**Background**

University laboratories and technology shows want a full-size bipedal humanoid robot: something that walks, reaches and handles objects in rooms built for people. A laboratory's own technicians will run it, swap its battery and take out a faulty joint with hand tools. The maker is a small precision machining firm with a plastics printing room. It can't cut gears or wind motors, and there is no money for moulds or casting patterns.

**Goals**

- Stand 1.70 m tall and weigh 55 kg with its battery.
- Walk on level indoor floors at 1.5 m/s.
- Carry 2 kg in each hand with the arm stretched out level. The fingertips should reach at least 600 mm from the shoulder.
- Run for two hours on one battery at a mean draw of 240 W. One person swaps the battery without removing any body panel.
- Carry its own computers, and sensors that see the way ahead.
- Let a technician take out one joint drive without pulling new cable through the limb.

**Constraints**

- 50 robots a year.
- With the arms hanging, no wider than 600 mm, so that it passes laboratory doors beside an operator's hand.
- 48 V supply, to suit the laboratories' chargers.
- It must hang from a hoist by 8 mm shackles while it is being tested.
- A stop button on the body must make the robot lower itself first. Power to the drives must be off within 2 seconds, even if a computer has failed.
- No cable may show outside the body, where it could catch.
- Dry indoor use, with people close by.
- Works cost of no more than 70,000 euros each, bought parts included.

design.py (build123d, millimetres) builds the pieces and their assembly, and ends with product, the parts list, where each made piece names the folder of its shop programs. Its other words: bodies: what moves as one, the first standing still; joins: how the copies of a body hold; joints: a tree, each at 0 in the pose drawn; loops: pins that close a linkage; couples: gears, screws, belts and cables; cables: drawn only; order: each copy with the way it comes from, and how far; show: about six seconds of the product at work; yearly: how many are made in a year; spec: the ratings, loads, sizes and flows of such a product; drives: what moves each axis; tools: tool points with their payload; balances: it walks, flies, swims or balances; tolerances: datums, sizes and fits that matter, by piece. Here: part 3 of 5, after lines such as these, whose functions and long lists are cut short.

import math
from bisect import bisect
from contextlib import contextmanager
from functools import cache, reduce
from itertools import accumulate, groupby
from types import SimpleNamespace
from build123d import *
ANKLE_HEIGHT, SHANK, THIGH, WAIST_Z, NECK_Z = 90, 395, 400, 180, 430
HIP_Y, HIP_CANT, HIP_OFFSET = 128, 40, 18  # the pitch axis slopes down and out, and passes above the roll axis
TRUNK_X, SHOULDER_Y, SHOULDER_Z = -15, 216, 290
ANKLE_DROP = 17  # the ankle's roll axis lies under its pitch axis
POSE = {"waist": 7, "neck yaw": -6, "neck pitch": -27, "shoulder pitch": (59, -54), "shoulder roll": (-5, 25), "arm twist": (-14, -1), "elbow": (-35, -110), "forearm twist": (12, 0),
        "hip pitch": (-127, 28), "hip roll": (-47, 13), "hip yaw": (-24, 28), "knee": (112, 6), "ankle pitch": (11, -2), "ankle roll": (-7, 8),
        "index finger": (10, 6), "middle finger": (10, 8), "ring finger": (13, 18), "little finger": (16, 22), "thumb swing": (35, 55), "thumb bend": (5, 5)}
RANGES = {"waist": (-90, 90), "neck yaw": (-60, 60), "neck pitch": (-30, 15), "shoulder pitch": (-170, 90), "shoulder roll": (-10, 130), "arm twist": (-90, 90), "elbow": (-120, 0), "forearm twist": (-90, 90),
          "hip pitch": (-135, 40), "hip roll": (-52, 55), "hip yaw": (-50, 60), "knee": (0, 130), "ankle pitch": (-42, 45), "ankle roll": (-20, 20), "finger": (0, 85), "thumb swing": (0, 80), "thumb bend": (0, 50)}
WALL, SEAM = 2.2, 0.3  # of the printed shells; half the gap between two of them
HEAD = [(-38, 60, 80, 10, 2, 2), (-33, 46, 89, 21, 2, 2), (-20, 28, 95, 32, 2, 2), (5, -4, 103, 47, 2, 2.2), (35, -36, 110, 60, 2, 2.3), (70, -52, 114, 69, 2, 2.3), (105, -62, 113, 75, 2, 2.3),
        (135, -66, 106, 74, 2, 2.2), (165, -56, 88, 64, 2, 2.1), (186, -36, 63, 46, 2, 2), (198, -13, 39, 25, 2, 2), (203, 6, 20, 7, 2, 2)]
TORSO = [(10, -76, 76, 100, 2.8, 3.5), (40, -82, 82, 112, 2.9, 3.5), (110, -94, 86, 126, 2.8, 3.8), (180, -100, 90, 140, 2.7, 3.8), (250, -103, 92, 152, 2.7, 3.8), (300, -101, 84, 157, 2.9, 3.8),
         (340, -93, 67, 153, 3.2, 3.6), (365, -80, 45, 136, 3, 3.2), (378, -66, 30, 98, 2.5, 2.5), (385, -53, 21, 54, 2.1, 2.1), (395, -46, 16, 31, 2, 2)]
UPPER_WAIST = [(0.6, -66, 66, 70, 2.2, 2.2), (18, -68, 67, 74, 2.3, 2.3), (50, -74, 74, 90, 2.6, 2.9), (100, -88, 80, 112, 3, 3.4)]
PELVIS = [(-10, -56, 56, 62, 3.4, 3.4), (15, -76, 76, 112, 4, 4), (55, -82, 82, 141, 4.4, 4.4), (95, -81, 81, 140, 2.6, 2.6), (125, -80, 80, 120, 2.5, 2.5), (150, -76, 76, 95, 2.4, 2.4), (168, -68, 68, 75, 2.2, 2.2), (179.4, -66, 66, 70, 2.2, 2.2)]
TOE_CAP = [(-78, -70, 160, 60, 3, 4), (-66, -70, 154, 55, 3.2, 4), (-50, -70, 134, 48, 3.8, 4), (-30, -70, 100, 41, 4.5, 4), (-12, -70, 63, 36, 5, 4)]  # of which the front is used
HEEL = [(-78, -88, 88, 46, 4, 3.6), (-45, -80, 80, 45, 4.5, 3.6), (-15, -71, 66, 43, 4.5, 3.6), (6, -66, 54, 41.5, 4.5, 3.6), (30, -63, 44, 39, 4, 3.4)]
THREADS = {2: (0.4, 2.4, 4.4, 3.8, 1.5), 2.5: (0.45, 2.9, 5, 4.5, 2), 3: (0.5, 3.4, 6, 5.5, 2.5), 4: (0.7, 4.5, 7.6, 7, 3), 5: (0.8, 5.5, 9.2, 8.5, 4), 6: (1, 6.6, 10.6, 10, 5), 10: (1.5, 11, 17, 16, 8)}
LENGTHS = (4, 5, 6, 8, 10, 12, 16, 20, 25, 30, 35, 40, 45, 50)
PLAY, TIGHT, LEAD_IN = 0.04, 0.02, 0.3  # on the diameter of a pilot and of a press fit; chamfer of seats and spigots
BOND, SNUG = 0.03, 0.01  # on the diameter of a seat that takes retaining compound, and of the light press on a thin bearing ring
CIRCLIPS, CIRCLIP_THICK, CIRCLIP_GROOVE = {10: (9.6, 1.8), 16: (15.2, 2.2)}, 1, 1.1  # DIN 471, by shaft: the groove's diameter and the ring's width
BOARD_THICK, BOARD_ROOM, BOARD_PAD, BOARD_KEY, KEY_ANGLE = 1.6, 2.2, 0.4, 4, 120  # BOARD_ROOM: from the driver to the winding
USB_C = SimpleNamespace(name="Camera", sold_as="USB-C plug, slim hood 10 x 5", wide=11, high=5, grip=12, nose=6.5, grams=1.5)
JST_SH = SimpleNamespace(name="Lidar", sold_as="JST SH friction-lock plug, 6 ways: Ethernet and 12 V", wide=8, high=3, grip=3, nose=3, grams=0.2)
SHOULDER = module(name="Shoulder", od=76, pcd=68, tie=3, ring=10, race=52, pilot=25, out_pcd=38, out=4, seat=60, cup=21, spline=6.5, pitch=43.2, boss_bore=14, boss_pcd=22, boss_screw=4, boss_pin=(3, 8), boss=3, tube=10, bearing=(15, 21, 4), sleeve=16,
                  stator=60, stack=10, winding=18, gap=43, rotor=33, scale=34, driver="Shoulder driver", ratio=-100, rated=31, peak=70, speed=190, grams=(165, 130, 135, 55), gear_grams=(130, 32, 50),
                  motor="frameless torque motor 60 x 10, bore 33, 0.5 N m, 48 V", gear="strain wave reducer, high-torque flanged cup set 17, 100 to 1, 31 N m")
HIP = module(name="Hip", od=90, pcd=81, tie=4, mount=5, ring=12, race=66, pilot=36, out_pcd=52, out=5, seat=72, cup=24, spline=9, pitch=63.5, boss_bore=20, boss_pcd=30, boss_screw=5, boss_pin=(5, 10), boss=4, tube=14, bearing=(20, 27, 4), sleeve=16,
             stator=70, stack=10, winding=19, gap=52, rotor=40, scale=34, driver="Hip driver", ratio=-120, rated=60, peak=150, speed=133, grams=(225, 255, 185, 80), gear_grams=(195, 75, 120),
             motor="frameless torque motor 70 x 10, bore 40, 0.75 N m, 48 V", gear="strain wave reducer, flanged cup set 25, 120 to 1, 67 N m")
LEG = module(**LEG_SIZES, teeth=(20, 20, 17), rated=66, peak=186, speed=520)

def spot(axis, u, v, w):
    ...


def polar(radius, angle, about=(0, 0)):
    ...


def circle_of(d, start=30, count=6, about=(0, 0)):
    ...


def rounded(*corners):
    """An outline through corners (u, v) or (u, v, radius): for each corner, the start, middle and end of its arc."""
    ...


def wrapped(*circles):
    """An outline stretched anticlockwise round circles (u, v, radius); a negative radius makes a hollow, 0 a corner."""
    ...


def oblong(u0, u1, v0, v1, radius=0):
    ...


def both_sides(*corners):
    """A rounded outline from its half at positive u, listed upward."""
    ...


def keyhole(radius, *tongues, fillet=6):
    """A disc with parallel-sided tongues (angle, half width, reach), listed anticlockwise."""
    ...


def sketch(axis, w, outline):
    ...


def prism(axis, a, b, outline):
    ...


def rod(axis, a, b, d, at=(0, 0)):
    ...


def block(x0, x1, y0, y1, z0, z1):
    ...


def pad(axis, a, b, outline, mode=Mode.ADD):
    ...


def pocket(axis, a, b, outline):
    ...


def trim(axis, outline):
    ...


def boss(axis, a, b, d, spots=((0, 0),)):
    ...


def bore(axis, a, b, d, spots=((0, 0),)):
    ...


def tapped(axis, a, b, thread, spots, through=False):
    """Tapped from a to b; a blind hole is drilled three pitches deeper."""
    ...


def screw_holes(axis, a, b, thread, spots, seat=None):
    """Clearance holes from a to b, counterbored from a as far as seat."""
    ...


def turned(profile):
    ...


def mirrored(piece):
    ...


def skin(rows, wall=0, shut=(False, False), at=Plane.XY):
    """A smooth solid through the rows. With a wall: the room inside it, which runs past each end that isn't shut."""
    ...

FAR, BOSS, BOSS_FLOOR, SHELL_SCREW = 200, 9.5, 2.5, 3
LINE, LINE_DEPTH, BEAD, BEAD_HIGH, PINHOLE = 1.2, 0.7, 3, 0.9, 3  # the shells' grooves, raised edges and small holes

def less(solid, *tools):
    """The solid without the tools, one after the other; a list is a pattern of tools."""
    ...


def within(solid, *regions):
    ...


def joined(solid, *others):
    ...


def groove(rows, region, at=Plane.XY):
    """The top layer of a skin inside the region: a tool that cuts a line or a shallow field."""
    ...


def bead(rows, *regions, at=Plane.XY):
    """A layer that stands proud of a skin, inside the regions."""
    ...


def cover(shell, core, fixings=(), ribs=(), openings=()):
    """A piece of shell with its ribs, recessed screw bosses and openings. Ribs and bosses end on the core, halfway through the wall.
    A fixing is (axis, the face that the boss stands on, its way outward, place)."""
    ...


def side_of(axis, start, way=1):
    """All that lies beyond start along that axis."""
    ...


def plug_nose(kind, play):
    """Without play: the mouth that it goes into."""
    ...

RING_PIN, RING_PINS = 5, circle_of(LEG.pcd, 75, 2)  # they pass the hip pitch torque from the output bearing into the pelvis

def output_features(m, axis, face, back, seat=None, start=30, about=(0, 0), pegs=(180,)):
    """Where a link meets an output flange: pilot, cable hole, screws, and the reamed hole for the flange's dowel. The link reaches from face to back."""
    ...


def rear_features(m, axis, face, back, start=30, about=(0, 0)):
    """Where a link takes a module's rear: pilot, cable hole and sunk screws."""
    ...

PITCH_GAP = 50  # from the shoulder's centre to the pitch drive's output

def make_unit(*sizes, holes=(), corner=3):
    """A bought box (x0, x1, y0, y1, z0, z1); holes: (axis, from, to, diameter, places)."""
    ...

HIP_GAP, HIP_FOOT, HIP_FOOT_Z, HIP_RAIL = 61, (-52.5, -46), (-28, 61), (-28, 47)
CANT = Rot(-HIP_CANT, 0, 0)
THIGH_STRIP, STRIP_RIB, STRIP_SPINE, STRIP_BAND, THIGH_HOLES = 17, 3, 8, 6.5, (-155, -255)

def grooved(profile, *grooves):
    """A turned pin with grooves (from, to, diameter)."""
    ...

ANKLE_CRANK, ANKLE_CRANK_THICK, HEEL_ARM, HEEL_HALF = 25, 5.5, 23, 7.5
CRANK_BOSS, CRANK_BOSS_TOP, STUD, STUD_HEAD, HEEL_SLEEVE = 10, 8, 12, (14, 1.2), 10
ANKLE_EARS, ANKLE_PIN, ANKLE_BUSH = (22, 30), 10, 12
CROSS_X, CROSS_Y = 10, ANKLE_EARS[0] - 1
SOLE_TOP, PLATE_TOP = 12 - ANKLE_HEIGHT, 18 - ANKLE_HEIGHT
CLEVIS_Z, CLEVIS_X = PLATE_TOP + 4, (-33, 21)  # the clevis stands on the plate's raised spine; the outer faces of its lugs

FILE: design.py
CLEVIS_SCREWS = [(x, y) for x in (-30, 30) for y in (-14, 14)]
TOE_SCREWS, HEEL_SCREWS, CLEVIS_HALF = [(74, -30), (74, 30), (122, 0)], [(-69, -14), (-69, 14)], 20
TOE_SLOT, HEEL_WINDOW, WELT = ((62, -27), (73, -35)), [(-52, -6, 3), (-28, -32, 3), (-56, -30, 8)], SOLE_TOP + 4
STRAP_EDGE, COLLAR_EDGE = [(-90, 12), (-56, 6, 20), (4, -56, 12), (31, -48, 12), (68, -9), (90, -9)], [(90, 8), (40, 7, 20), (4, -16, 22), (-30, 16, 40), (-62, 28, 10), (-90, 28)]


def make_ankle_cross():
    with BuildPart() as cross:
        pad("y", -CROSS_Y, CROSS_Y, both_sides((CROSS_X, -30), (CROSS_X, -8), (8.6, -5), (8.6, 8.6, 8.5)))
        trim("x", both_sides((9.5, -ANKLE_DROP - 9.5, 9), (9.5, -9.5, 4), (CROSS_Y + 1, -9.5), (CROSS_Y + 1, 12)))
        bore("y", -30, 30, ANKLE_BUSH)
        bore("x", -30, 30, ANKLE_BUSH, [(0, -ANKLE_DROP)])
    return cross.part

def make_ankle_bush():
    """Flanged composite bush; its flange stands on z = 0."""
    with BuildPart() as bush:
        turned([(ANKLE_PIN / 2 + 0.02, -9), (ANKLE_BUSH / 2, -9, LEAD_IN), (ANKLE_BUSH / 2, 0), (8, 0), (8, 0.95), (ANKLE_PIN / 2 + 0.02, 0.95)])
    return bush.part


def axle_profile(span):
    """A headed axle through a fork that is span wide; the head bears on z = 0."""
    r, end = (ANKLE_PIN - BOND) / 2, -span - CIRCLIP_GROOVE - 1.3
    return [(0, end), (r, end, 0.5), (r, 0), (ANKLE_PIN / 2 + 1.5, 0), (ANKLE_PIN / 2 + 1.5, 1.5), (0, 1.5)]


def axle_groove(span):
    return -span, -span - CIRCLIP_GROOVE, CIRCLIPS[ANKLE_PIN][0]


AXLES = {"pitch": 2 * ANKLE_EARS[1], "roll": CLEVIS_X[1] - CLEVIS_X[0]}


def ankle_axle(span):
    with BuildPart() as axle:
        grooved(axle_profile(span), axle_groove(span))
    return axle.part


def make_ankle_pitch_axle():
    return ankle_axle(AXLES["pitch"])


def make_ankle_roll_axle():
    return ankle_axle(AXLES["roll"])


def make_foot_clevis():
    """Two lugs for the roll axle; the rear one rises to the heel's shaft."""
    x, (back, front) = CROSS_X + 1, CLEVIS_X
    with BuildPart() as clevis:
        pad("y", -CLEVIS_HALF, CLEVIS_HALF, rounded((-38, CLEVIS_Z), (38, CLEVIS_Z), (38, -53, 3), (front, -46, 10), (front, -7, 3), (x, -7), (x, -48, 8), (-x, -48, 8), (-x, -8), (-14, -5, 6), (-14, 9, 6), (back, 9, 6),
                                                      (back, -46, 10), (-38, -53, 3)))
        trim("x", both_sides((CLEVIS_HALF + 1, CLEVIS_Z - 1), (CLEVIS_HALF + 1, -55), (HEEL_HALF, -42, 12), (HEEL_HALF, 10)))
        bore("x", -50, 50, ANKLE_PIN, [(0, -ANKLE_DROP)])
        bore("y", -HEEL_HALF, HEEL_HALF, HEEL_SLEEVE, [(-HEEL_ARM, 0)])
        tapped("z", CLEVIS_Z, CLEVIS_Z + 10.5, 5, CLEVIS_SCREWS)
    return clevis.part


def make_foot_plate():
    """A raised spine carries the forefoot's moment across the waist."""
    with BuildPart() as plate:
        half = [(-78, 27, 14), (-8, 34, 8), (4, 21, 8), (50, 21, 6), (60, 44, 8), (136, 28, 16)]
        pad("z", SOLE_TOP, PLATE_TOP, rounded(*((x, -y, r) for x, y, r in half), *half[::-1]))
        pad("z", PLATE_TOP, CLEVIS_Z, rounded((-42, -21, 4), (70, -21, 20), (100, -8, 6), (100, 8, 6), (70, 21, 20), (-42, 21, 4)))
        screw_holes("z", SOLE_TOP, CLEVIS_Z, 5, CLEVIS_SCREWS)
        screw_holes("z", SOLE_TOP, PLATE_TOP, 4, TOE_SCREWS + HEEL_SCREWS)
    return plate.part


def sole(half, heads):
    with BuildPart() as rubber:
        pad("z", -ANKLE_HEIGHT, SOLE_TOP, rounded(*((x, -y, r) for x, y, r in half), *half[::-1]))
        bore("z", -ANKLE_HEIGHT, SOLE_TOP, 11, heads)
    return rubber.part


def make_toe_sole():
    """Its tip is set back under the shoe's lip."""
    return sole([(45, 62, 9), (112, 59, 110), (150, 42, 40), (160, 25, 3), (156.5, 19, 4)], TOE_SCREWS)


def make_heel_sole():
    return sole([(-90, 30, 20), (-68, 45, 36), (2, 48, 8)], CLEVIS_SCREWS[:2] + HEEL_SCREWS)


def shoe_part(shell, core, spots):
    """With posts that stand on the foot plate."""
    posts = [rod("z", PLATE_TOP, 0, BOSS, at) for at in spots]
    return cover(shell, core, ribs=posts, openings=[rod("z", PLATE_TOP - 1, PLATE_TOP + 11.5, 3.2, at) for at in spots])


def make_shoe_front():
    ahead = lambda x: prism("y", -FAR, FAR, rounded((47 + x, -90), (FAR, -90), (FAR, 30), *([(31.6 + x, 30)] if x else [(70, 30), (70, -7.6)]), (31.6 + x, -48.2), (34 + x, -62, 20), (47 + x, SOLE_TOP)))
    outer = within(skin(TOE_CAP), ahead(0))
    shell = less(outer, within(skin(TOE_CAP, WALL), ahead(WALL)), block(0, 60, -23, 23, -90, 0))
    shell = less(shell, [prism("y", way * 20, way * FAR, wrapped(*((*at, LINE) for at in TOE_SLOT))) for way in (1, -1)], groove(TOE_CAP, block(0, FAR, -FAR, FAR, WELT, WELT + LINE)))
    return shoe_part(shell, skin(TOE_CAP, WALL / 2), TOE_SCREWS)


@cache
def make_shoe_heel():
    """The heel, with the raised collar that runs round the ankle and over the instep, and a window on its inner side."""
    collar = within(skin(HEEL, -1.8), prism("y", -FAR, FAR, rounded(*STRAP_EDGE, *COLLAR_EDGE)))
    heel = within(skin(HEEL), prism("y", -FAR, FAR, rounded((-FAR, -90), (0, -90), (0, -68, 6), (8, -50), (-56, 12), (-FAR, 18))))
    shell = less(joined(collar, heel), skin(HEEL, WALL), prism("y", -FAR, 0, rounded(*HEEL_WINDOW)), groove(HEEL, block(-FAR, 20, -FAR, FAR, WELT, WELT + LINE)))
    return shoe_part(shell, skin(HEEL, WALL / 2), HEEL_SCREWS)


def make_mirrored_shoe_heel():
    return mirrored(make_shoe_heel())


# ======== Pelvis, from the middle between the hips. Its frame
SEAT_THICK, SEAT_HALF, SEAT_RIM, SEAT_EAR_SCREWS, SEAT_EAR_PINS = 9, 62, 2, (-9.5, 3.5), (-20, 14)
PELVIS_PIN, PELVIS_PIN_DEPTH = (5, 12), 7  # the dowels carry the legs' moments; the screws only clamp
PELVIS_PLATE, POST_Z, POST_HALF, WAIST_OUTPUT = 6, (112, 124), 40, 160
POST_SCREWS, POST_PINS = ([(y, sum(POST_Z) / 2) for y in row] for row in ((-32, -8, 8, 32), (-20, 20)))
SHIELD_SCREWS, PELVIS_SHELL_SCREWS = [(-8, 20), (8, 20)], [(-38, 100), (38, 100)]
HIP_FRAME = Pos(0, HIP_Y, 0) * CANT
SEAT_FRAME = HIP_FRAME * Pos(0, -HIP_GAP - 1, HIP_OFFSET)
EAR_SCREWS, EAR_PINS = ([(side * p.Y, p.Z) for side in (1, -1) for p in ((SEAT_FRAME * Pos(0, SEAT_THICK / 2, z)).position for z in row)] for row in (SEAT_EAR_SCREWS, SEAT_EAR_PINS))
SEAT_PINS = [(x, -y) for x, y in RING_PINS]
SEAT_GUIDE, SLOT_ROOM = 0.4, 0.4  # play of the rim, which only guides the bearing ring; room each way along the second dowel's slot


def make_hip_seat():
    """The ring that a hip pitch drive hangs in; Y is the pitch axis. One dowel locates the drive in a round hole, the other clocks it in a slot that points at the first."""
    located, clocked = SEAT_PINS
    slot_ends = [polar(way * SLOT_ROOM, math.degrees(math.atan2(clocked[1], clocked[0])), clocked) for way in (1, -1)]
    with BuildPart() as seat:
        pad("y", -SEAT_RIM, SEAT_THICK, keyhole(61, (0, 24.5, SEAT_HALF), (180, 24.5, SEAT_HALF)))
        bore("y", -SEAT_RIM, 0, LEG.od + SEAT_GUIDE)
        bore("y", 0, SEAT_THICK, LEG.race + 2)
        bore("y", 0, SEAT_THICK, RING_PIN, [located])
        pocket("y", 0, SEAT_THICK, wrapped(*((*end, (RING_PIN + PLAY / 2) / 2) for end in slot_ends)))
        screw_holes("y", SEAT_THICK, 0, LEG.tie, circle_of(LEG.pcd), seat=SEAT_THICK - 5.2)
        for way in (1, -1):
            tapped("x", way * SEAT_HALF, way * (SEAT_HALF - 10.5), 5, [(SEAT_THICK / 2, z) for z in SEAT_EAR_SCREWS])
            bore("x", way * SEAT_HALF, way * (SEAT_HALF - PELVIS_PIN_DEPTH - 2), PELVIS_PIN[0], [(SEAT_THICK / 2, z) for z in SEAT_EAR_PINS])
    return seat.part


def make_pelvis_plate():
    low, high = ((SEAT_FRAME * Pos(0, SEAT_THICK, z)).position for z in (-26, 20))
    x = (SEAT_HALF, SEAT_HALF + PELVIS_PLATE)
    with BuildPart() as plate:
        pad("x", *x, both_sides((24, 13, 10), (low.Y, low.Z, 5), (high.Y, high.Z, 5), (44, POST_Z[1], 8)))
        pocket("x", *x, both_sides((30, 34, 10), (68, 54, 10), (28, 92, 10)))
        screw_holes("x", *x, 5, EAR_SCREWS + POST_SCREWS)
        bore("x", *x, PELVIS_PIN[0], EAR_PINS + POST_PINS)
        tapped("x", *x, 3, SHIELD_SCREWS + PELVIS_SHELL_SCREWS, through=True)
    return plate.part


def make_waist_post():
    with BuildPart() as post:
        pad("z", *POST_Z, oblong(-SEAT_HALF, SEAT_HALF, -POST_HALF, POST_HALF, 3))
        boss("z", POST_Z[1], WAIST_OUTPUT, HIP.race - 1)
        output_features(HIP, "z", WAIST_OUTPUT, POST_Z[0], seat=WAIST_OUTPUT - 9)
        bore("z", POST_Z[0], WAIST_OUTPUT - 9, 36)
        pocket("z", *POST_Z, oblong(-7, 7, -33, 33, 6))
        for way in (1, -1):
            tapped("x", way * SEAT_HALF, way * (SEAT_HALF - 11), 5, POST_SCREWS)
            bore("x", way * SEAT_HALF, way * (SEAT_HALF - PELVIS_PIN_DEPTH - 2), PELVIS_PIN[0], POST_PINS)
    return post.part


def past_hips(start):
    """What lies outside the planes in which the hip cowls meet the pelvis."""
    one = side_of("y", start).moved(HIP_FRAME)
    return one, one.mirror(Plane.XZ)


def thigh_reliefs():
    """Room for the raised thighs."""
    one = prism("y", -69.5, -30, wrapped((0, HIP_OFFSET, 0), (*polar(FAR, 14, (0, HIP_OFFSET)), 0), (*polar(FAR, 72, (0, HIP_OFFSET)), 0))).moved(HIP_FRAME)
    return [one, one.mirror(Plane.XZ)]


def waist_vents(z0, rises):
    """Rows of slots on each side of the waist."""
    return [prism("y", way * 30, way * FAR, oblong(x0, x0 + 22, z0 + k, z0 + k + 2)) for way in (1, -1) for x0 in (-29, 7) for k in rises]


PELVIS_FACE, PELVIS_VENTS, BELT_SLOT = SEAT_HALF + PELVIS_PLATE, range(148, 172, 5), oblong(-12, 12, 121.5, 124.5, 1.4)
PELVIS_FIXINGS = [("x", PELVIS_FACE, 1, at) for at in PELVIS_SHELL_SCREWS]


def make_pelvis_shell():
    """Front and back are the same piece: the lower waist, and the collars round the hips."""
    mouth = rod("y", -60, 0, 129, (0, HIP_OFFSET)).moved(HIP_FRAME)
    outer = less(within(skin(PELVIS), side_of("x", SEAM)), *past_hips(-50.5))
    shell = less(outer, less(skin(PELVIS, WALL, (True, False)), *past_hips(-52.7)), mouth, mouth.mirror(Plane.XZ))
    vents = [prism("y", way * 30, way * FAR, oblong(8, 36, z, z + 2)) for way in (1, -1) for z in PELVIS_VENTS]
    ribs = [groove(PELVIS, block(42, FAR, -FAR, FAR, z, z + 2)) for z in PELVIS_VENTS]
    frame = [bead(PELVIS, block(SEAM + 0.2, FAR, -FAR, FAR, 173, 178.5)), *(bead(PELVIS, block(SEAM + 0.4, 6, *sorted((way * 30, way * FAR)), 144, 174)) for way in (1, -1))]
    return cover(reduce(joined, frame, shell), skin(PELVIS, WALL / 2, (True, False)), PELVIS_FIXINGS, openings=[vents, *ribs, [rod("x", 60, FAR, BOSS + 1, at) for at in SHIELD_SCREWS], thigh_reliefs()])


SHIELD_FIXINGS = [("x", PELVIS_FACE, 1, at) for at in SHIELD_SCREWS]


def make_pelvis_shield():
    """The silver belt and shield; it lies over the black shell, front and back."""
    region = prism("x", SEAM, FAR, both_sides((20, 6, 8), (52, 72, 60), (112, 104, 60), (150, 108), (150, 142), (92, 138, 60), (40, 110, 70), (0, 110)))
    shell = less(within(skin(PELVIS, -2.2), region), skin(PELVIS, -0.3))
    return cover(shell, skin(PELVIS, -1.2), SHIELD_FIXINGS, openings=[thigh_reliefs(), prism("y", -FAR, FAR, BELT_SLOT)])


# ======== Torso, from the waist. Cage and electrics
BASE_BOTTOM = WAIST_OUTPUT - WAIST_Z + HIP.length
BASE_TOP, TOP_Z, TRAY_Z, BULKHEAD_X, BULKHEAD_Z = BASE_BOTTOM + 8, (337, 345), (116, 122), (-8, -2), (80, 272)
TRAY_X, RAIL_TOP = (-76, -12), 134
SIDE_OUT = SHOULDER_Y - PITCH_GAP - SHOULDER.length
SIDE_IN, SIDE_REAR = SIDE_OUT - 6, -82
BASE_SCREWS = [(x, BASE_BOTTOM + 4) for x in (-14, 17, 48)]
TOP_SCREWS = [(x, TOP_Z[0] + 4) for x in (-42, -12, 18)]
BASE_PINS, TOP_PINS = [(x, BASE_BOTTOM + 4) for x in (2, 32)], [(x, TOP_Z[0] + 4) for x in (-27, 3)]
TRAY_SCREWS = [(x, TRAY_Z[0] + 3) for x in (-66, -22)]
BULKHEAD_SCREWS = [(sum(BULKHEAD_X) / 2, z) for z in (90, 135, 228)]
FAN_AT, FAN, FAN_THICK, FAN_PITCH = (13, 174), 60, 15, 50  # the left fan blows in, the right one out, along the computers' fins
SHROUD_SCREWS = [(48, 135), (48, 240)]
FAN_SCREWS = circle_of(FAN_PITCH * math.sqrt(2), 45, 4, FAN_AT)
CHEST_TABS, BACK_TABS, FLANK_SCREW = [(50, 112), (50, 188), (36, 318)], [(-55, 100), (-68, 318)], (30, 100)
EYE_AT, EYE, EYE_HOLE = (-59.5, 373), 21, 10.5  # the lifting eyes are part of the side plates
SHACKLE_ROOM = (12.5, 18)  # round the pin of an 8 mm shackle, and for its inner jaw beside the plate
BATTERY, BATTERY_EAR = (-88, -8.5, -78, 78, TRAY_Z[1], 272), 6
BATTERY_SCREWS, DOOR_SCREWS, BATTERY_GRIP = [(way * 82.6, 128) for way in (1, -1)], [(way * 45, 190) for way in (1, -1)], oblong(-40, 40, 236, 258, 8)
DOCK, DOCK_SEAT, DOCK_PINS, DOCK_SCREWS = (-30, BULKHEAD_X[0], -30, 30, 256, BATTERY[5]), -14, [(-10, 264), (10, 264)], [(-24, 265), (24, 265)]
COMPUTERS, COMPUTER_SIZE = (126, 222), (40, 130, 88)
COMPUTER_SCREWS = [(y, z) for y in (-55, 55) for z in (-34, 34)]
POWER_BOARD, POWER_BOARD_AT, STANDOFF = (80, 160), (-12, 0), 12
BOARD_UNDER = TOP_Z[0] - STANDOFF - BOARD_THICK
BOARD_SCREWS = [(x, y) for x in (-35, 35) for y in (-75, 0, 75)]
# The sockets on the power board, which hangs face down. Those of which there is one for each side are given for the left side
OUTLETS = {"battery": (-31, 22), "leg": (32, 14), "arm": (-3, 62), "computer": (21, 72), "fan": (-21, 72), "converter": (30, -53), "link": (26, 52), "neck": (8, -36), "stop": (-24, 0), "lidar": (-20, 61)}
LEG_LANE = (50, 5)  # each leg's trunk runs down here, in front of the computers
CONVERTER, IMU, UNIT_HIGH = (-22, 50, 30, 70), (-20, 16, -70, -40), 8
CONVERTER_SCREWS, IMU_SCREWS = [(-16, 62), (44, 38)], [(-15, -64), (11, -46)]
WAIST_SCREWS = [(x, y) for x in (-8, 16) for y in (-54, 54)]
COLLAR_SCREWS = [(-50, -30), (-50, 30)]
NECK_SERVO, NECK_SERVO_LENGTH, NECK_HORN, NECK_PCD, NECK_REAR_PCD = 40, 34, 26, 20, 32


def make_torso_base():
    with BuildPart() as base:
        pad("z", BASE_BOTTOM, BASE_TOP, rounded((-47, -27, 12), (-23, -SIDE_IN), (58, -SIDE_IN), (58, SIDE_IN), (-23, SIDE_IN), (-47, 27, 12)))
        rear_features(HIP, "z", BASE_BOTTOM, BASE_TOP)
        tapped("z", BASE_TOP, BASE_BOTTOM, 3, CONVERTER_SCREWS + IMU_SCREWS + WAIST_SCREWS, through=True)
        for way in (1, -1):
            tapped("y", way * SIDE_IN, way * (SIDE_IN - 10), 4, BASE_SCREWS)
            bore("y", way * SIDE_IN, way * (SIDE_IN - 8), 4, BASE_PINS)
    return base.part


@cache
def make_left_torso_side():
    y, shoulder = (SIDE_OUT, SIDE_IN), (TRUNK_X, SHOULDER_Z)
    with BuildPart() as side:
        x, z, r = *EYE_AT, EYE / 2
        pad("y", *y, rounded((-24, BASE_BOTTOM, 4), (58, BASE_BOTTOM, 4), (58, 300, 30), (30, TOP_Z[1] + 2, 8), (x + r, TOP_Z[1] + 2, 5), (x + r, z + r, r - 0.1), (x - r, z + r, r - 0.1), (x - r, 345, 20),
                             (SIDE_REAR, 310, 30), (SIDE_REAR, 112, 12)))
        bore("y", *y, EYE_HOLE, [EYE_AT])
        rear_features(SHOULDER, "y", *y, about=shoulder)
        bore("y", *y, FAN - 4, [FAN_AT])
        pocket("y", *y, oblong(-72, -24, 140, 240, 8))
        screw_holes("y", *y, 4, BASE_SCREWS + TOP_SCREWS)
        bore("y", *y, 4, BASE_PINS + TOP_PINS)
        screw_holes("y", *y, 3, TRAY_SCREWS + BULKHEAD_SCREWS + SHROUD_SCREWS)
        tapped("y", *y, 4, FAN_SCREWS, through=True)
        tapped("y", *y, 3, [*CHEST_TABS, *BACK_TABS, FLANK_SCREW], through=True)
    return side.part


def make_right_torso_side():
    return mirrored(make_left_torso_side())


def board_posts():
    return [(x + POWER_BOARD_AT[0], y + POWER_BOARD_AT[1]) for x, y in BOARD_SCREWS]


def outlet(name, side=1):
    """Where a socket's cable leaves the power board, in the torso's frame."""
    return OUTLETS[name][0] + POWER_BOARD_AT[0], side * OUTLETS[name][1], BOARD_UNDER


def make_torso_top():
    with BuildPart() as top:
        pad("z", *TOP_Z, oblong(-58, 28, -SIDE_IN, SIDE_IN))
        bore("z", *TOP_Z, 14, [(TRUNK_X, 0)])
        screw_holes("z", *TOP_Z, 2.5, circle_of(NECK_REAR_PCD, 45, 4, (TRUNK_X, 0)))
        tapped("z", *TOP_Z, 3, board_posts() + COLLAR_SCREWS, through=True)
        for way in (1, -1):
            pocket("z", *TOP_Z, oblong(-32, 8, way * 48 - 20, way * 48 + 20, 8))
            tapped("y", way * SIDE_IN, way * (SIDE_IN - 10), 4, TOP_SCREWS)
            bore("y", way * SIDE_IN, way * (SIDE_IN - 8), 4, TOP_PINS)
    return top.part


def make_battery_tray():
    """The pack slides in between two rails, whose ends take its screws."""
    with BuildPart() as tray:
        pad("z", *TRAY_Z, oblong(*TRAY_X, -SIDE_IN, SIDE_IN))
        for way in (1, -1):
            rail = [(TRAY_X[0], SIDE_IN), (TRAY_X[0], BATTERY[3] + 1), (TRAY_X[0] + 4, BATTERY[3] + 0.3), (TRAY_X[1], BATTERY[3] + 0.3), (TRAY_X[1], SIDE_IN)]
            pad("z", TRAY_Z[1], RAIL_TOP, rounded(*((x, way * y) for x, y in rail)))
        tapped("x", TRAY_X[0], TRAY_X[0] + 12, 5, BATTERY_SCREWS)
        for way in (1, -1):
            pocket("z", *TRAY_Z, oblong(-64, -24, way * 38 - 30, way * 38 + 30, 8))
            tapped("y", way * SIDE_IN, way * (SIDE_IN - 8), 3, TRAY_SCREWS)
    return tray.part


def make_bulkhead():
    with BuildPart() as wall:
        pad("x", *BULKHEAD_X, oblong(-SIDE_IN, SIDE_IN, *BULKHEAD_Z))
        for z in COMPUTERS:
            pocket("x", *BULKHEAD_X, oblong(-44, 44, z - 36, z + 36, 10))
            screw_holes("x", *BULKHEAD_X, 3, [(u, v + z) for u, v in COMPUTER_SCREWS], seat=BULKHEAD_X[0] + 3.2)
        tapped("x", *BULKHEAD_X, 3, DOCK_SCREWS, through=True)
        for way in (1, -1):
            tapped("y", way * SIDE_IN, way * (SIDE_IN - 8), 3, BULKHEAD_SCREWS)
    return wall.part


def make_battery():
    """Its sockets lie in a notch at the top, which the dock fills; a steel bar across its foot ends in two ears."""
    with BuildPart() as pack:
        pad("x", *BATTERY[:2], oblong(*BATTERY[2:], 8))
        pad("x", TRAY_X[0] - BATTERY_EAR, TRAY_X[0], oblong(0.4 - SIDE_IN, SIDE_IN - 0.4, TRAY_Z[1] + 0.5, RAIL_TOP - 0.5, 3))
        pocket("x", BATTERY[0], BATTERY[0] + 18, BATTERY_GRIP)
        pocket("x", DOCK[0] - 0.5, BATTERY[1], oblong(DOCK[2] - 0.5, DOCK[3] + 0.5, DOCK[4] - 0.2, DOCK[5]))
        bore("x", DOCK[0], DOCK[0] - 14, 6, DOCK_PINS)
        screw_holes("x", BATTERY[0], TRAY_X[0], 5, BATTERY_SCREWS)
        bore("x", BATTERY[0], BATTERY[0] + 7, 3, DOOR_SCREWS)
    return pack.part


def make_battery_dock():
    with BuildPart() as dock:
        pad("x", *DOCK[:2], oblong(*DOCK[2:], 2))
        boss("x", DOCK[0], DOCK[0] - 12, 6 - PLAY, DOCK_PINS)
        chamfer(dock.edges().group_by(Axis.X)[0], 1.5)
        screw_holes("x", *DOCK[:2], 3, DOCK_SCREWS, seat=DOCK_SEAT)
    return dock.part


def make_air_shroud():
    """It closes the computers' fins and the room between them and each fan."""
    fins, half, wide = BULKHEAD_X[1] + COMPUTER_SIZE[0] + 0.3, COMPUTER_SIZE[1] / 2 + 0.3, SIDE_IN - 0.1
    low, high, front = COMPUTERS[0] - COMPUTER_SIZE[2] / 2, COMPUTERS[1] + COMPUTER_SIZE[2] / 2, FAN_AT[0] + FAN / 2 - 1
    wall = [(fins, half), (front, half + 4), (front, wide), (front + 2, wide), (front + 2, half + 3), (fins + 2, half - 1)]
    with BuildPart() as shroud:
        pad("z", low, high, rounded(*wall, *((x, -y) for x, y in wall[::-1])))
        for way in (1, -1):
            for z, notch in ((low - 1, 28), (high - 1, 16)):  # the cables pass in the notches
                pad("z", z, z + 2, oblong(BULKHEAD_X[1] + 0.3, front + 2, *sorted((way * half, way * wide))))
                pocket("z", z, z + 2, oblong(-10, notch, *sorted((way * 72, way * 84.5)), 3))
            boss("y", way * 72, way * wide, BOSS, SHROUD_SCREWS)
            bore("y", way * 75, way * wide, 2.4, SHROUD_SCREWS)
    return shroud.part


def make_computer():
    deep, wide, high = COMPUTER_SIZE
    with BuildPart() as computer:
        pad("x", 0, deep, oblong(-wide / 2, wide / 2, -high / 2, high / 2, 5))
        for z in range(-36, 37, 8):  # its heat sink's fins lie along the air's way
            pocket("y", -wide, wide, oblong(deep - 14, deep, z - 2.5, z + 2.5))
        bore("x", 0, 8, 3, COMPUTER_SCREWS)
    return computer.part


def make_fan():
    with BuildPart() as fan:
        pad("z", 0, FAN_THICK, oblong(-FAN / 2, FAN / 2, -FAN / 2, FAN / 2, 4))
        bore("z", 0, FAN_THICK, FAN - 3)
        boss("z", 1, FAN_THICK - 1, 26)
        for angle in range(0, 360, 45):
            pad("z", 3, FAN_THICK - 3, wrapped((*polar(12, angle), 0.8), (*polar(FAN / 2 - 1.5, angle + 25), 0.8)))
        bore("z", 0, FAN_THICK, 4.4, circle_of(FAN_PITCH * math.sqrt(2), 45, 4))
    return fan.part


def make_power_board():
    with BuildPart() as board:
        pad("z", 0, BOARD_THICK, oblong(-POWER_BOARD[0] / 2, POWER_BOARD[0] / 2, -POWER_BOARD[1] / 2, POWER_BOARD[1] / 2))
        bore("z", 0, BOARD_THICK, 3.2, BOARD_SCREWS)
    return board.part


def make_base_unit(outline, screws):
    return make_unit(*outline, BASE_TOP, BASE_TOP + UNIT_HIGH, holes=[("z", BASE_TOP, BASE_TOP + UNIT_HIGH, THREADS[3][1], screws)])


def make_standoff():
    with BuildPart() as post:
        pad("z", -STANDOFF, 0, rounded(*circle_of(6.3)))
        boss("z", 0, 6, 3)
        bore("z", -STANDOFF, 7 - STANDOFF, 3)
    return post.part


STOP_Z, STOP_FACE, POWER_BUTTON_Y = 304, -102, 42


def make_stop_button():
    with BuildPart() as button:
        turned([(0, -42), (10, -42), (10, -16), (11, -16), (11, 0), (14.5, 0), (14.5, 5), (10, 5), (10, 9), (15, 9), (15, 17, 3), (0, 17)])
    return button.part


def make_power_button():
    with BuildPart() as button:
        turned([(0, -28), (7, -28), (7, -14), (8, -14), (8, 0), (9, 0), (9, 1.5, 0.5), (6, 1.5), (6, 1), (0, 1)])
    return button.part


UNDERSIDE = Pos(0, 0, 48) * Rot(0, 21, 0)  # the torso's underside rises toward the back
GRILLE, GRILLE_FRAME = (66, 100), Plane((-8, 143, 182), (1, 0, 0), (0, math.cos(math.radians(10.5)), -math.sin(math.radians(10.5)))).location
DOOR, FLANK_CREASE, STRAP_HOLE = (98, 120, 276), 17, (-10, 112)
YOKE_X = -48  # where chest plate and back cover meet, over the shoulders


@cache
def torso():
    above = lambda z: side_of("z", z).moved(UNDERSIDE)
    shell = less(within(skin(TORSO), above(0)), within(skin(TORSO, WALL), above(WALL)), prism("z", 0, 110, oblong(-60, 56, -70, 70, 40)))
    return shell, within(skin(TORSO, WALL / 2), above(WALL / 2))


def between_flanks(gap):
    return prism("x", -FAR, FAR, both_sides((99 + gap, -20), (99 + gap, 30, 100), (118 + gap, 200, 400), (132 + gap, 320, 100), (130 + gap, 420)))


def collar_region(gap):
    return prism("x", -66 - gap, FAR, both_sides((0, 313 - 1.1 * gap, 40), (79 + gap, 345 - gap, 50), (82 + gap, 420)))


def torso_tabs(spots, way):
    return [prism("y", side * SIDE_OUT, side * (SIDE_OUT + STRIP_RIB), oblong(*sorted((x - way * 6, x + way * 80)), z - 7, z + 7, 4)) for x, z in spots for side in (1, -1)]


def tab_holes(spots):
    return [rod("y", side * 85, side * 97, THREADS[3][1], at) for at in spots for side in (1, -1)]


def make_chest_plate():
    shell, core = torso()
    front = prism("y", -FAR, FAR, rounded((FAR, -20), (FAR, 420), (YOKE_X + SEAM, 420), (YOKE_X + SEAM, 250), (SEAM, 250), (SEAM, -20)))
    edges = [less(bead(TORSO, side_of("y", way * 90, way), side_of("z", 1).moved(UNDERSIDE), side_of("x", YOKE_X - 5)), between_flanks(-SEAM - BEAD)) for way in (1, -1)]
    plate = less(within(reduce(joined, edges, shell), between_flanks(-SEAM), front), collar_region(SEAM))
    holes = [rod("z", 360, 420, PINHOLE + 1, (STRAP_HOLE[0], way * STRAP_HOLE[1])) for way in (1, -1)]
    return cover(plate, core, ribs=torso_tabs(CHEST_TABS, 1), openings=[tab_holes(CHEST_TABS), holes])


def door_region(gap):
    return prism("x", -FAR, -40, oblong(-DOOR[0] - gap, DOOR[0] + gap, DOOR[1] - gap, DOOR[2] + gap, 10))


def eye_openings():
    """Across each shoulder, from the collar to the flank: the shackle drops over the eye, and its pin goes in from outside."""
    around, beside = SHACKLE_ROOM
    return [prism("z", 340, 420, oblong(EYE_AT[0] - around, EYE_AT[0] + around, *sorted((side * (SIDE_IN - beside), side * 145)), 5)) for side in (1, -1)]


def make_back_cover():
    shell, core = torso()
    rear = prism("y", -FAR, FAR, rounded((-FAR, 420), (-FAR, -20), (-SEAM, -20), (-SEAM, 250), (YOKE_X - SEAM, 250), (YOKE_X - SEAM, 420)))
    back = joined(less(within(shell, between_flanks(-SEAM), rear), collar_region(SEAM), door_region(SEAM)), rod("x", STOP_FACE, STOP_FACE + 6, 36, (0, STOP_Z)),
                  rod("x", STOP_FACE, STOP_FACE + 6, 25, (POWER_BUTTON_Y, STOP_Z)))
    return cover(back, core, ribs=torso_tabs(BACK_TABS, -1), openings=[tab_holes(BACK_TABS), eye_openings(), rod("x", -FAR, -80, 22.4, (0, STOP_Z)), rod("x", -FAR, -80, 16.2, (POWER_BUTTON_Y, STOP_Z))])


DOOR_FIXINGS = [("x", BATTERY[0], -1, at) for at in DOOR_SCREWS]


def make_battery_door():
    """It stays on the pack, and is open over the grip and the two screws."""
    shell, core = torso()
    return cover(within(shell, door_region(-SEAM)), core, DOOR_FIXINGS, openings=[prism("x", -FAR, -40, BATTERY_GRIP), [rod("x", -FAR, -40, BOSS, at) for at in BATTERY_SCREWS]])


COLLAR_FIXINGS = [("z", TOP_Z[1], 1, at) for at in COLLAR_SCREWS]


def make_collar():
    shell, core = torso()
    return cover(within(shell, collar_region(-SEAM)), core, COLLAR_FIXINGS, openings=[rod("z", 370, 420, 54, (TRUNK_X, 0)), eye_openings()])


FLANK_FIXINGS = [*(("y", SIDE_OUT + STRIP_RIB, 1, at) for at in CHEST_TABS + BACK_TABS), ("y", SIDE_OUT, 1, FLANK_SCREW)]


@cache
def make_left_flank():
    """With the ring round the shoulder, the raised frame of the grille, and the duct from it to the fan."""
    shell, core = torso()
    window = lambda grow: oblong(-GRILLE[0] / 2 - grow, GRILLE[0] / 2 + grow, -GRILLE[1] / 2 - grow, GRILLE[1] / 2 + grow, 18 + grow)
    frame = lambda a, b, grow: prism("z", a, b, window(grow)).moved(GRILLE_FRAME)
    mouth = lambda r: sketch("z", 0, oblong(-r, r, -r, r, r - 1)).moved(Plane(spot("y", *FAN_AT, SIDE_OUT + FAN_THICK + 0.3), (1, 0, 0), (0, 1, 0)).location).outer_wire()
    duct = lambda wall: Solid.make_loft([mouth(FAN / 2 - 2 + wall), sketch("z", -8, window(wall - 4)).moved(GRILLE_FRAME).outer_wire()], True)
    shoulder = (TRUNK_X, SHOULDER_Z)
    flank = joined(within(less(within(shell, side_of("y", 60)), between_flanks(SEAM)), side_of("y", 61)), frame(-8, 1.5, 2.5), rod("y", 148, 161, SHOULDER.od + 20, shoulder))
    slope = Solid.make_loft([sketch("z", z, window(grow)).moved(GRILLE_FRAME).outer_wire() for z, grow in ((-14, 17), (2, 3))], True)
    flank = joined(flank, less(slope, core))
    flank = joined(less(flank, frame(-15, 5, -4)), less(duct(WALL), duct(0)))
    heads = [rod("y", SIDE_OUT, SIDE_OUT + FAN_THICK + 4.5, 8, at) for at in FAN_SCREWS]
    crease = groove(TORSO, block(-FAR, FAR, 60, FAR, FLANK_CREASE, FLANK_CREASE + LINE).moved(UNDERSIDE))
    return cover(flank, core, FLANK_FIXINGS, openings=[frame(1, 6, 0.3), rod("y", 120, FAR, SHOULDER.od + 6, shoulder), heads, crease])


def make_right_flank():
    return mirrored(make_left_flank())


GRILLE_HOLE, GRILLE_PITCH = 3.5, 5.5


def grille_holes():
    rows = [(GRILLE_PITCH * (i + j % 2 / 2), GRILLE_PITCH * j * math.sin(math.radians(60))) for i in range(-6, 6) for j in range(-10, 11)]
    return [(x, y) for x, y in rows if math.hypot(max(abs(x) - GRILLE[0] / 2 + 18, 0), max(abs(y) - GRILLE[1] / 2 + 18, 0)) < 13]


def make_grille():
    with BuildPart() as grille:
        pad("z", 0, 1, oblong(-GRILLE[0] / 2, GRILLE[0] / 2, -GRILLE[1] / 2, GRILLE[1] / 2, 18))
        bore("z", 0, 1, GRILLE_HOLE, grille_holes())
    return grille.part


WAIST_LEDGE = 26

def make_upper_waist():
    """It hangs from the torso's base on four posts."""
    below = side_of("z", -SEAM, -1).moved(UNDERSIDE)
    frame = [bead(UPPER_WAIST, block(-FAR, FAR, -FAR, FAR, 1.5, 5.5)), *(bead(UPPER_WAIST, block(x, x + 8, *sorted((way * 30, way * FAR)), 4, 90)) for way in (1, -1) for x in (-40, -4, 32))]
    shell = within(reduce(joined, frame, less(skin(UPPER_WAIST), skin(UPPER_WAIST, WALL))), below)
    ledges = [block(-14, 22, side * 66 - 18, side * 66 + 18, WAIST_LEDGE, WAIST_LEDGE + 3) for side in (1, -1)]
    shell = joined(shell, *(within(skin(UPPER_WAIST, WALL / 2), ledge) for ledge in ledges), *(rod("z", WAIST_LEDGE + 1, BASE_BOTTOM, BOSS, at) for at in WAIST_SCREWS))
    holes = [rod("z", 0, BASE_BOTTOM - BOSS_FLOOR, THREADS[3][2], at).fuse(rod("z", 1, FAR, THREADS[3][1], at)) for at in WAIST_SCREWS]
    return cover(shell, None, openings=[holes, waist_vents(7, range(0, 16, 5))])


# ======== Neck and head, from the neck discs. Servos, carrier and sensors
NECK_BOTTOM, NECK_TOP, NECK_POST = TOP_Z[1] + NECK_SERVO_LENGTH + 3 - NECK_Z, -24, 52
NECK_PLATE, CARRIER_Y, NECK_DISC, NECK_DISC_THICK = (-24, -19), (18, 24), 45, 11
NECK_DISC_SEAT, HORN_BORE, VISOR_TAB = 8, 12, 2.5  # the bore takes three leads, and lets their plugs through one by one
SHELF_Z, SHELF_HALF = (63, 70), 45
HEAD_SCREWS = [(-8, 66.5), (12, 66.5)]
CAMERA, CAMERA_SCREWS, LIDAR_AT, LIDAR = (62, 86, -44, 44), [(74, -22), (74, 22)], (20, 0), 54
LIDAR_SCREWS, CAMERA_SOCKET = circle_of(30, 45, 4, LIDAR_AT), (74, 0)
HEAD_CREASE = ((-105, -75), 192, 52, 82)  # centre, radius and ends of the line round the back of the head
VISOR_EDGE = [(20, -60), (20, 1), (41, 6, 3), (38, 82, 55), (-12, 120, 120), (-100, 148)]


def make_neck_servo():
    """Its rear face is z = 0."""
    with BuildPart() as case:
        turned([(HORN_BORE / 2 + 1.1, 0), (NECK_SERVO / 2, 0, 1), (NECK_SERVO / 2, NECK_SERVO_LENGTH, 1), (HORN_BORE / 2 + 1.1, NECK_SERVO_LENGTH)])
        bore("z", 0, 7, 2.5, circle_of(NECK_REAR_PCD, 45, 4))
    return case.part


def make_neck_servo_output():
    with BuildPart() as horn:
        top = NECK_SERVO_LENGTH
        turned([(HORN_BORE / 2, 2), (HORN_BORE / 2 + 1, 2), (HORN_BORE / 2 + 1, top + 0.1), (NECK_HORN / 2, top + 0.1), (NECK_HORN / 2, top + 3, LEAD_IN), (HORN_BORE / 2, top + 3, LEAD_IN)])
        bore("z", top, top + 3, 2.5, circle_of(NECK_PCD, 45, 4))
    return horn.part


def make_neck_post():
    with BuildPart() as post:
        boss("z", NECK_BOTTOM - 1.5, NECK_TOP, NECK_POST)
        bore("z", NECK_BOTTOM - 1.5, NECK_BOTTOM, NECK_HORN + PLAY)
        pad("y", *NECK_PLATE, keyhole(NECK_DISC / 2, (270, 10, 1 - NECK_TOP + 4), fillet=3))
        bore("z", NECK_BOTTOM, NECK_TOP, HORN_BORE)
        pocket("z", NECK_TOP, NECK_TOP - 8.5, oblong(0, NECK_POST, -5.5, 5.5))
        screw_holes("z", NECK_TOP, NECK_BOTTOM, 2.5, circle_of(NECK_PCD, 45, 4), seat=NECK_BOTTOM + 5.2)
        tapped("y", *NECK_PLATE, 2.5, [(0, 0)], through=True)
        screw_holes("y", *NECK_PLATE, 2.5, circle_of(NECK_REAR_PCD, 45, 4))
    return post.part


def neck_disc_profile():
    r = NECK_DISC / 2
    return [(r - 2, 0), (r, 0), (r, NECK_DISC_THICK, 1.5), (0, NECK_DISC_THICK), (0, NECK_DISC_THICK - 5), (r - 2, NECK_DISC_THICK - 5)]


def make_neck_disc():
    with BuildPart() as disc:
        turned(neck_disc_profile())
        bore("z", NECK_DISC_THICK, NECK_DISC_THICK - 0.4, NECK_DISC - 7)
        screw_holes("z", NECK_DISC_THICK, 0, 2.5, [(0, 0)], seat=NECK_DISC_SEAT)
    return disc.part


def make_head_carrier():
    with BuildPart() as carrier:
        pad("y", *CARRIER_Y, keyhole(NECK_DISC / 2, (90, 12, SHELF_Z[0] + 1)))
        pad("y", *CARRIER_Y, both_sides((12, 50), (12, SHELF_Z[0], 3.5), (16, SHELF_Z[0]), (16, SHELF_Z[1])))
        pad("z", *SHELF_Z, oblong(-16, 84, -SHELF_HALF, SHELF_HALF, 4))
        boss("y", CARRIER_Y[0] - 2, CARRIER_Y[0], HORN_BORE - PLAY)
        tapped("y", CARRIER_Y[1], CARRIER_Y[0] - 2, 2.5, [(0, 0)], through=True)
        screw_holes("y", *CARRIER_Y, 2.5, circle_of(NECK_PCD, 45, 4))
        screw_holes("z", *SHELF_Z, 3, CAMERA_SCREWS + LIDAR_SCREWS)
        bore("z", *SHELF_Z, 13, [LIDAR_AT, CAMERA_SOCKET])
        for way in (1, -1):
            tapped("y", way * SHELF_HALF, way * (SHELF_HALF - 8), 3, HEAD_SCREWS)
            pocket("z", *SHELF_Z, oblong(22, 60, *sorted((way * 20, way * 37)), 6))
    return carrier.part


def from_below(kind, at, z):
    """The place of a plug that goes up into a socket."""
    return Plane((at[0] + kind.high / 2, at[1], z), (0, 0, 1), (-1, 0, 0)).location


def socket_hole(kind, at, z):
    add(prism("x", 0, kind.nose + 0.2, plug_nose(kind, 0)).moved(from_below(kind, at, z)), mode=Mode.SUBTRACT)


def make_camera():
    with BuildPart() as camera:
        pad("x", *CAMERA[:2], oblong(*CAMERA[2:], SHELF_Z[1], SHELF_Z[1] + 25, 10))
        bore("x", CAMERA[1], CAMERA[1] - 1, 12, [(y, SHELF_Z[1] + 12.5) for y in (-28, 0, 28)])
        bore("z", SHELF_Z[1], SHELF_Z[1] + 7, 3, CAMERA_SCREWS)
        socket_hole(USB_C, CAMERA_SOCKET, SHELF_Z[1])
    return camera.part


def make_lidar():
    with BuildPart() as lidar:
        turned([(0, 0), (LIDAR / 2, 0), (LIDAR / 2, 32, 2), (LIDAR / 2 - 5, 32), (LIDAR / 2 - 5, 58, 10), (0, 58)])
        bore("z", 0, 7, 3, circle_of(30, 45, 4))
        socket_hole(JST_SH, (0, 0), 0)
    return lidar.part


@cache
def head():
    mouth = prism("y", -FAR, FAR, rounded((-80, -60), (76, -60), (37, -10, 10), (24, 22, 18), (-6, 27, 20), (-80, 24)))
    return less(skin(HEAD), skin(HEAD, WALL, (True, True)), mouth), prism("y", -FAR, FAR, rounded(*VISOR_EDGE, (-100, -60)))


CROWN = [(-110, 85), (-4, 85), (-4, 132), (120, 160), (120, 220), (-110, 220)]  # the smoked visor is too large for the resin printer, and is bonded from two halves, above the lidar's sight


def make_visor():
    """Its two tabs lie on the carrier, under the head shell's front screws."""
    x, z = HEAD_SCREWS[1]
    tabs = [prism("y", way * SHELF_HALF, way * (SHELF_HALF + VISOR_TAB), oblong(x - 5, FAR, z - 6, z + 6, 4)) for way in (1, -1)]
    return cover(less(*head(), prism("y", -FAR, FAR, rounded(*CROWN))), skin(HEAD, WALL / 2, (True, True)), ribs=tabs, openings=[rod("y", -50, 50, THREADS[3][1], (x, z))])


def make_visor_crown():
    """Three tongues locate it inside the visor."""
    inside = lambda wall: skin(HEAD, wall, (True, True))
    crown, places = prism("y", -FAR, FAR, rounded(*CROWN)), [block(50, 62, way * 62 - 20, way * 62 + 20, 140, 153) for way in (1, -1)] + [block(70, FAR, -6, 6, 148, 162)]
    tongues = [less(joined(within(inside(WALL / 2), place, crown), within(inside(WALL + 0.15), place)), inside(2 * WALL)) for place in places]
    return cover(joined(within(less(*head()), crown), *tongues), None)


HEAD_FIXINGS = [("y", way * (SHELF_HALF + tab), way, at) for at, tab in zip(HEAD_SCREWS, (0, VISOR_TAB)) for way in (1, -1)]


def make_head_shell():
    shell, behind = head()
    (x, z), radius, start, end = HEAD_CREASE
    arc = [tuple(Vector(*polar(r, a, (x, z))) for a in (a0, (a0 + a1) / 2, a1)) for r, a0, a1 in ((radius, start, end), (radius + LINE, end, start))]
    crease = less(prism("y", -FAR, FAR, arc), skin(HEAD, LINE_DEPTH, (True, True)))
    return cover(within(shell, behind), skin(HEAD, WALL / 2, (True, True)), HEAD_FIXINGS, openings=[crease])


# ======== Putting it together
PIECES, PLACES, BODIES = {}, {}, {}
JOINS, JOINTS, COUPLES, LOOPS, DRIVES, CABLES, TOOLS = [], [], [], [], [], [], []
STEPS = [[]]  # the order of assembly, with the groups that are open
X, Y, Z = Vector(1, 0, 0), Vector(0, 1, 0), Vector(0, 0, 1)
HERE = Location()
ALUMINIUM, SILVER, BLACK, DARK = "aluminium 7075-T6", "#b4b7c0 paint", "#1c1c1e paint", "#2b2b2d paint"


def made(material, finish, *names):
    for name in names:
        PIECES[name] = {"folder": name.lower().replace(" ", "_"), "material": material, "finish": finish}


def bought(name, sold_as, material, finish, grams, threads=()):
    PIECES[name] = {"bought": sold_as, "material": material, "finish": finish, "grams": grams, **({"threads": list(threads)} if threads else {})}


def threads_at(axis, a, b, thread, spots, male=False):
    return [{"male": male, "d": thread, "pitch": THREADS[thread][0], "from": numbers(spot(axis, *at, a)), "to": numbers(spot(axis, *at, b))} for at in spots]


def numbers(vector):
    return [round(v, 10) for v in vector]


def facing(origin, z_dir, x_dir=None):
    """A place whose Z points along z_dir."""
    return Plane(origin, x_dir or (X if abs(Vector(z_dir).X) < 0.9 else Y), z_dir).location


def turn(axis, angle):
    return Location((0, 0, 0), tuple(axis), angle)


def step(copies, *moves):
    """The copies go in; moves lead from their place outward."""
    way = {} if not any("put" in s for s in STEPS[-1]) else {"path": [numbers(m) for m in moves]} if len(moves) > 1 else {"from": numbers(moves[0].normalized()), "travel": round(moves[0].length, 1)}
    STEPS[-1].append({"put": list(copies), **way})


def solve(miss, low, high):
    """The angle between low and high at which a linkage closes."""
    for _ in range(45):
        middle = (low + high) / 2
        low, high = (middle, high) if (miss(middle) > 0) == (miss(low) > 0) else (low, middle)
    return low


@contextmanager
def aside(name):
    """The steps inside are built aside, as a group."""
    STEPS.append([])
    yield ["@" + name]
    steps = STEPS.pop()
    STEPS[-1].append({"group": name, "steps": steps})


class Body:
    """What moves as one. Places are given as for the left side (side = 1); the right side (-1) mirrors them."""

    def __init__(self, name, frame, side=1, limb=""):
        self.name, self.frame, self.side, self.limb = name, frame, side, limb
        BODIES.setdefault(name, [])

    def flip(self, v):
        v = Vector(v)
        return Vector(v.X, self.side * v.Y, v.Z)

    def place(self, local):
        p = Plane(local)
        return self.frame * Plane(self.flip(p.origin), self.flip(p.x_dir), self.flip(p.z_dir)).location

    def point(self, v):
        return (self.frame * Pos(self.flip(v))).position

    def way(self, v):
        return self.point(v) - self.point((0, 0, 0))

    def at(self, local):
        """The same body, seen from another frame."""
        return Body(self.name, self.place(local), self.side, self.limb)

    def turned_round(self):
        """For a unit that both sides share: on the right it is turned round, not mirrored."""
        return Body(self.name, self.frame * Rot(0, 0, 90 - 90 * self.side), 1, self.limb)

    def unmirrored(self):
        """For the inside of a unit that both sides share."""
        return Body(self.name, self.frame, 1, self.limb)

    def handed(self, name):
        return f"{'Left' if self.side > 0 else 'Right'} {name}"

    def add(self, name, local=HERE, over=None):
        """A copy, not yet in the order. over: the axis about which the piece is turned over for the right side."""
        PLACES.setdefault(name, []).append(self.place(local) * (turn(over, 180) if over and self.side < 0 else HERE))
        BODIES[self.name].append(copy := f"{name}-{len(PLACES[name])}")
        return copy

    def put(self, name, way=Z, local=HERE, join=None, travel=150, over=None):
        self.fit([copy := self.add(name, local, over)], way * travel)
        if join:
            JOINS.append([copy, *join])
        return copy

    def fit(self, copies, *moves):
        step(copies, *(self.way(m) for m in moves))

    def screws(self, thread, grip, axis, seat, way, spots, reach=None):
        """Cap screws whose heads bear at seat and look toward way (1 or -1), through grip, and no further than reach into the thread."""
        length = max(n for n in LENGTHS if n <= grip + (reach or 2 * thread + 0.5))
        PIECES[name := f"Screw M{thread}x{length}"] = {"bought": f"ISO4762 M{thread}x{length}"}
        self.fasten(name, length + 3, axis, seat, way, spots)

    def fasten(self, name, travel, axis, seat, way, spots):
        out = spot(axis, 0, 0, way)
        self.fit([self.add(name, facing(spot(axis, *at, seat), out)) for at in spots], out * travel)

    def shell_screws(self, fixings, under=0, reach=5.5):
        """under: what else the screws pass through, below the bosses."""
        for axis, face, way in dict.fromkeys(f[:3] for f in fixings):
            self.screws(SHELL_SCREW, BOSS_FLOOR + under, axis, face + way * BOSS_FLOOR, way, [f[3] for f in fixings if f[:3] == (axis, face, way)], reach + 1 if under else reach)

    def pin(self, d, length, middle, way, into):
        PIECES[name := f"Pin {d}x{length}"] = {"bought": f"ISO2338 {d}x{length}"}
        held = "glue" if PIECES[into.rsplit("-", 1)[0]]["material"] == "PA12" else "press"
        return self.put(name, way, facing(Vector(middle) - way * length / 2, way), (into, held), length + 30)

    def pins(self, d, length, axis, start, along, spots, into, way=None):
        """Dowels that reach from start along the axis (1 or -1), pressed in from that side or from way."""
        PIECES[name := f"Pin {d}x{length}"] = {"bought": f"ISO2338 {d}x{length}"}
        dowels = [self.add(name, facing(spot(axis, *at, start), spot(axis, 0, 0, along))) for at in spots]
        self.fit(dowels, spot(axis, 0, 0, way or along) * (length + 3))
        JOINS.extend([dowel, into, "press"] for dowel in dowels)

    def angle(self, joint):
        return POSE[joint][self.limb == "right "] if self.limb else POSE[joint]

    def hinge(self, body, joint, at, axis, angle=None, limits=None, origin=None, **more):
        """The body that turns on this one. Its frame lies at origin, or else on the axis."""
        angle, limits = self.angle(joint) if angle is None else angle, limits or RANGES.get(joint)
        JOINTS.append({"name": self.limb + joint, "type": "hinge", "on": self.name, "moves": self.limb + body, "at": numbers(self.point(at)), "axis": numbers(self.way(axis) * self.side),
                       **({"range": [round(v - angle, 2) for v in limits]} if limits else {}), **more})
        back = Pos(Vector(origin) - Vector(at)) if origin else HERE
        return Body(self.limb + body, self.place(Pos(at) * turn(axis, angle) * back), self.side, self.limb)

    def loop(self, other, at, axis=None, **more):
        LOOPS.append({"between": [self.name, other.name], "at": numbers(self.point(at)), **({"axis": numbers(self.way(axis))} if axis else {}), **more})


def cable(d, *corners, finish="black rubber"):
    """A cable through corners (body, place), bent round each with a radius of three diameters."""
    points = [body.point(at) for body, at in corners]
    ways = [(b - a).normalized() for a, b in zip(points, points[1:])]
    through = [(corners[0][0], points[0], ways[0])]
    for (body, _), at, before, after in zip(corners[1:], points[1:], ways, ways[1:]):
        run = 3.1 * d * math.tan(math.radians(before.get_angle(after)) / 2)
        through += [(body, at - before * run, before), (body, at + after * run, after)] if run > 0.2 else [(body, at, after)]
    CABLES.append({"d": d, "finish": finish, "through": [[body.name, numbers(at), numbers(way)] for body, at, way in (*through, (corners[-1][0], points[-1], ways[-1]))]})


def leads(d, apart, *corners, colours=("red", "black")):
    """Leads side by side."""
    for k, colour in enumerate(colours):
        cable(d, *((body, Vector(at) + apart * (1.02 * d * ((len(colours) - 1) / 2 - k))) for body, at in corners), finish=f"{colour} rubber")


def servo_leads(apart, *corners):
    """12 V, ground, and the one-wire bus that brings the set point and takes back the position."""
    leads(0.7, apart, *corners, colours=("red", "black", "white"))


def coupling(kind, body, start, way, *moves, across=None):
    """An in-line socket at start and the plug in it, mated outside and laid in along the moves. Gives the ends of the two lengths that it joins."""
    way = Vector(way).normalized()
    for half in ("socket", "plug"):
        bought(f"{kind.name} {half}", f"{kind.sold_as}, {half}", "PA66 and brass", "black plastic", kind.grams)
    place = body.at(facing(start, way, across))
    with aside(f"{kind.name} {len(PLACES.get(f'{kind.name} socket', ())) + 1}") as pair:
        place.put(f"{kind.name} plug", join=(place.put(f"{kind.name} socket"), "snap"), travel=kind.long)
    body.fit(pair, *moves)
    return [(body, start), None, (body, Vector(start) + way * kind.long)]


def harness(d, *corners):
    """A trunk in lengths, which end at its couplings."""
    for ends, length in groupby(corners, lambda corner: corner is None):
        if not ends:
            cable(d, *length)


def on(body, *places):
    return [(body, at) for at in places]
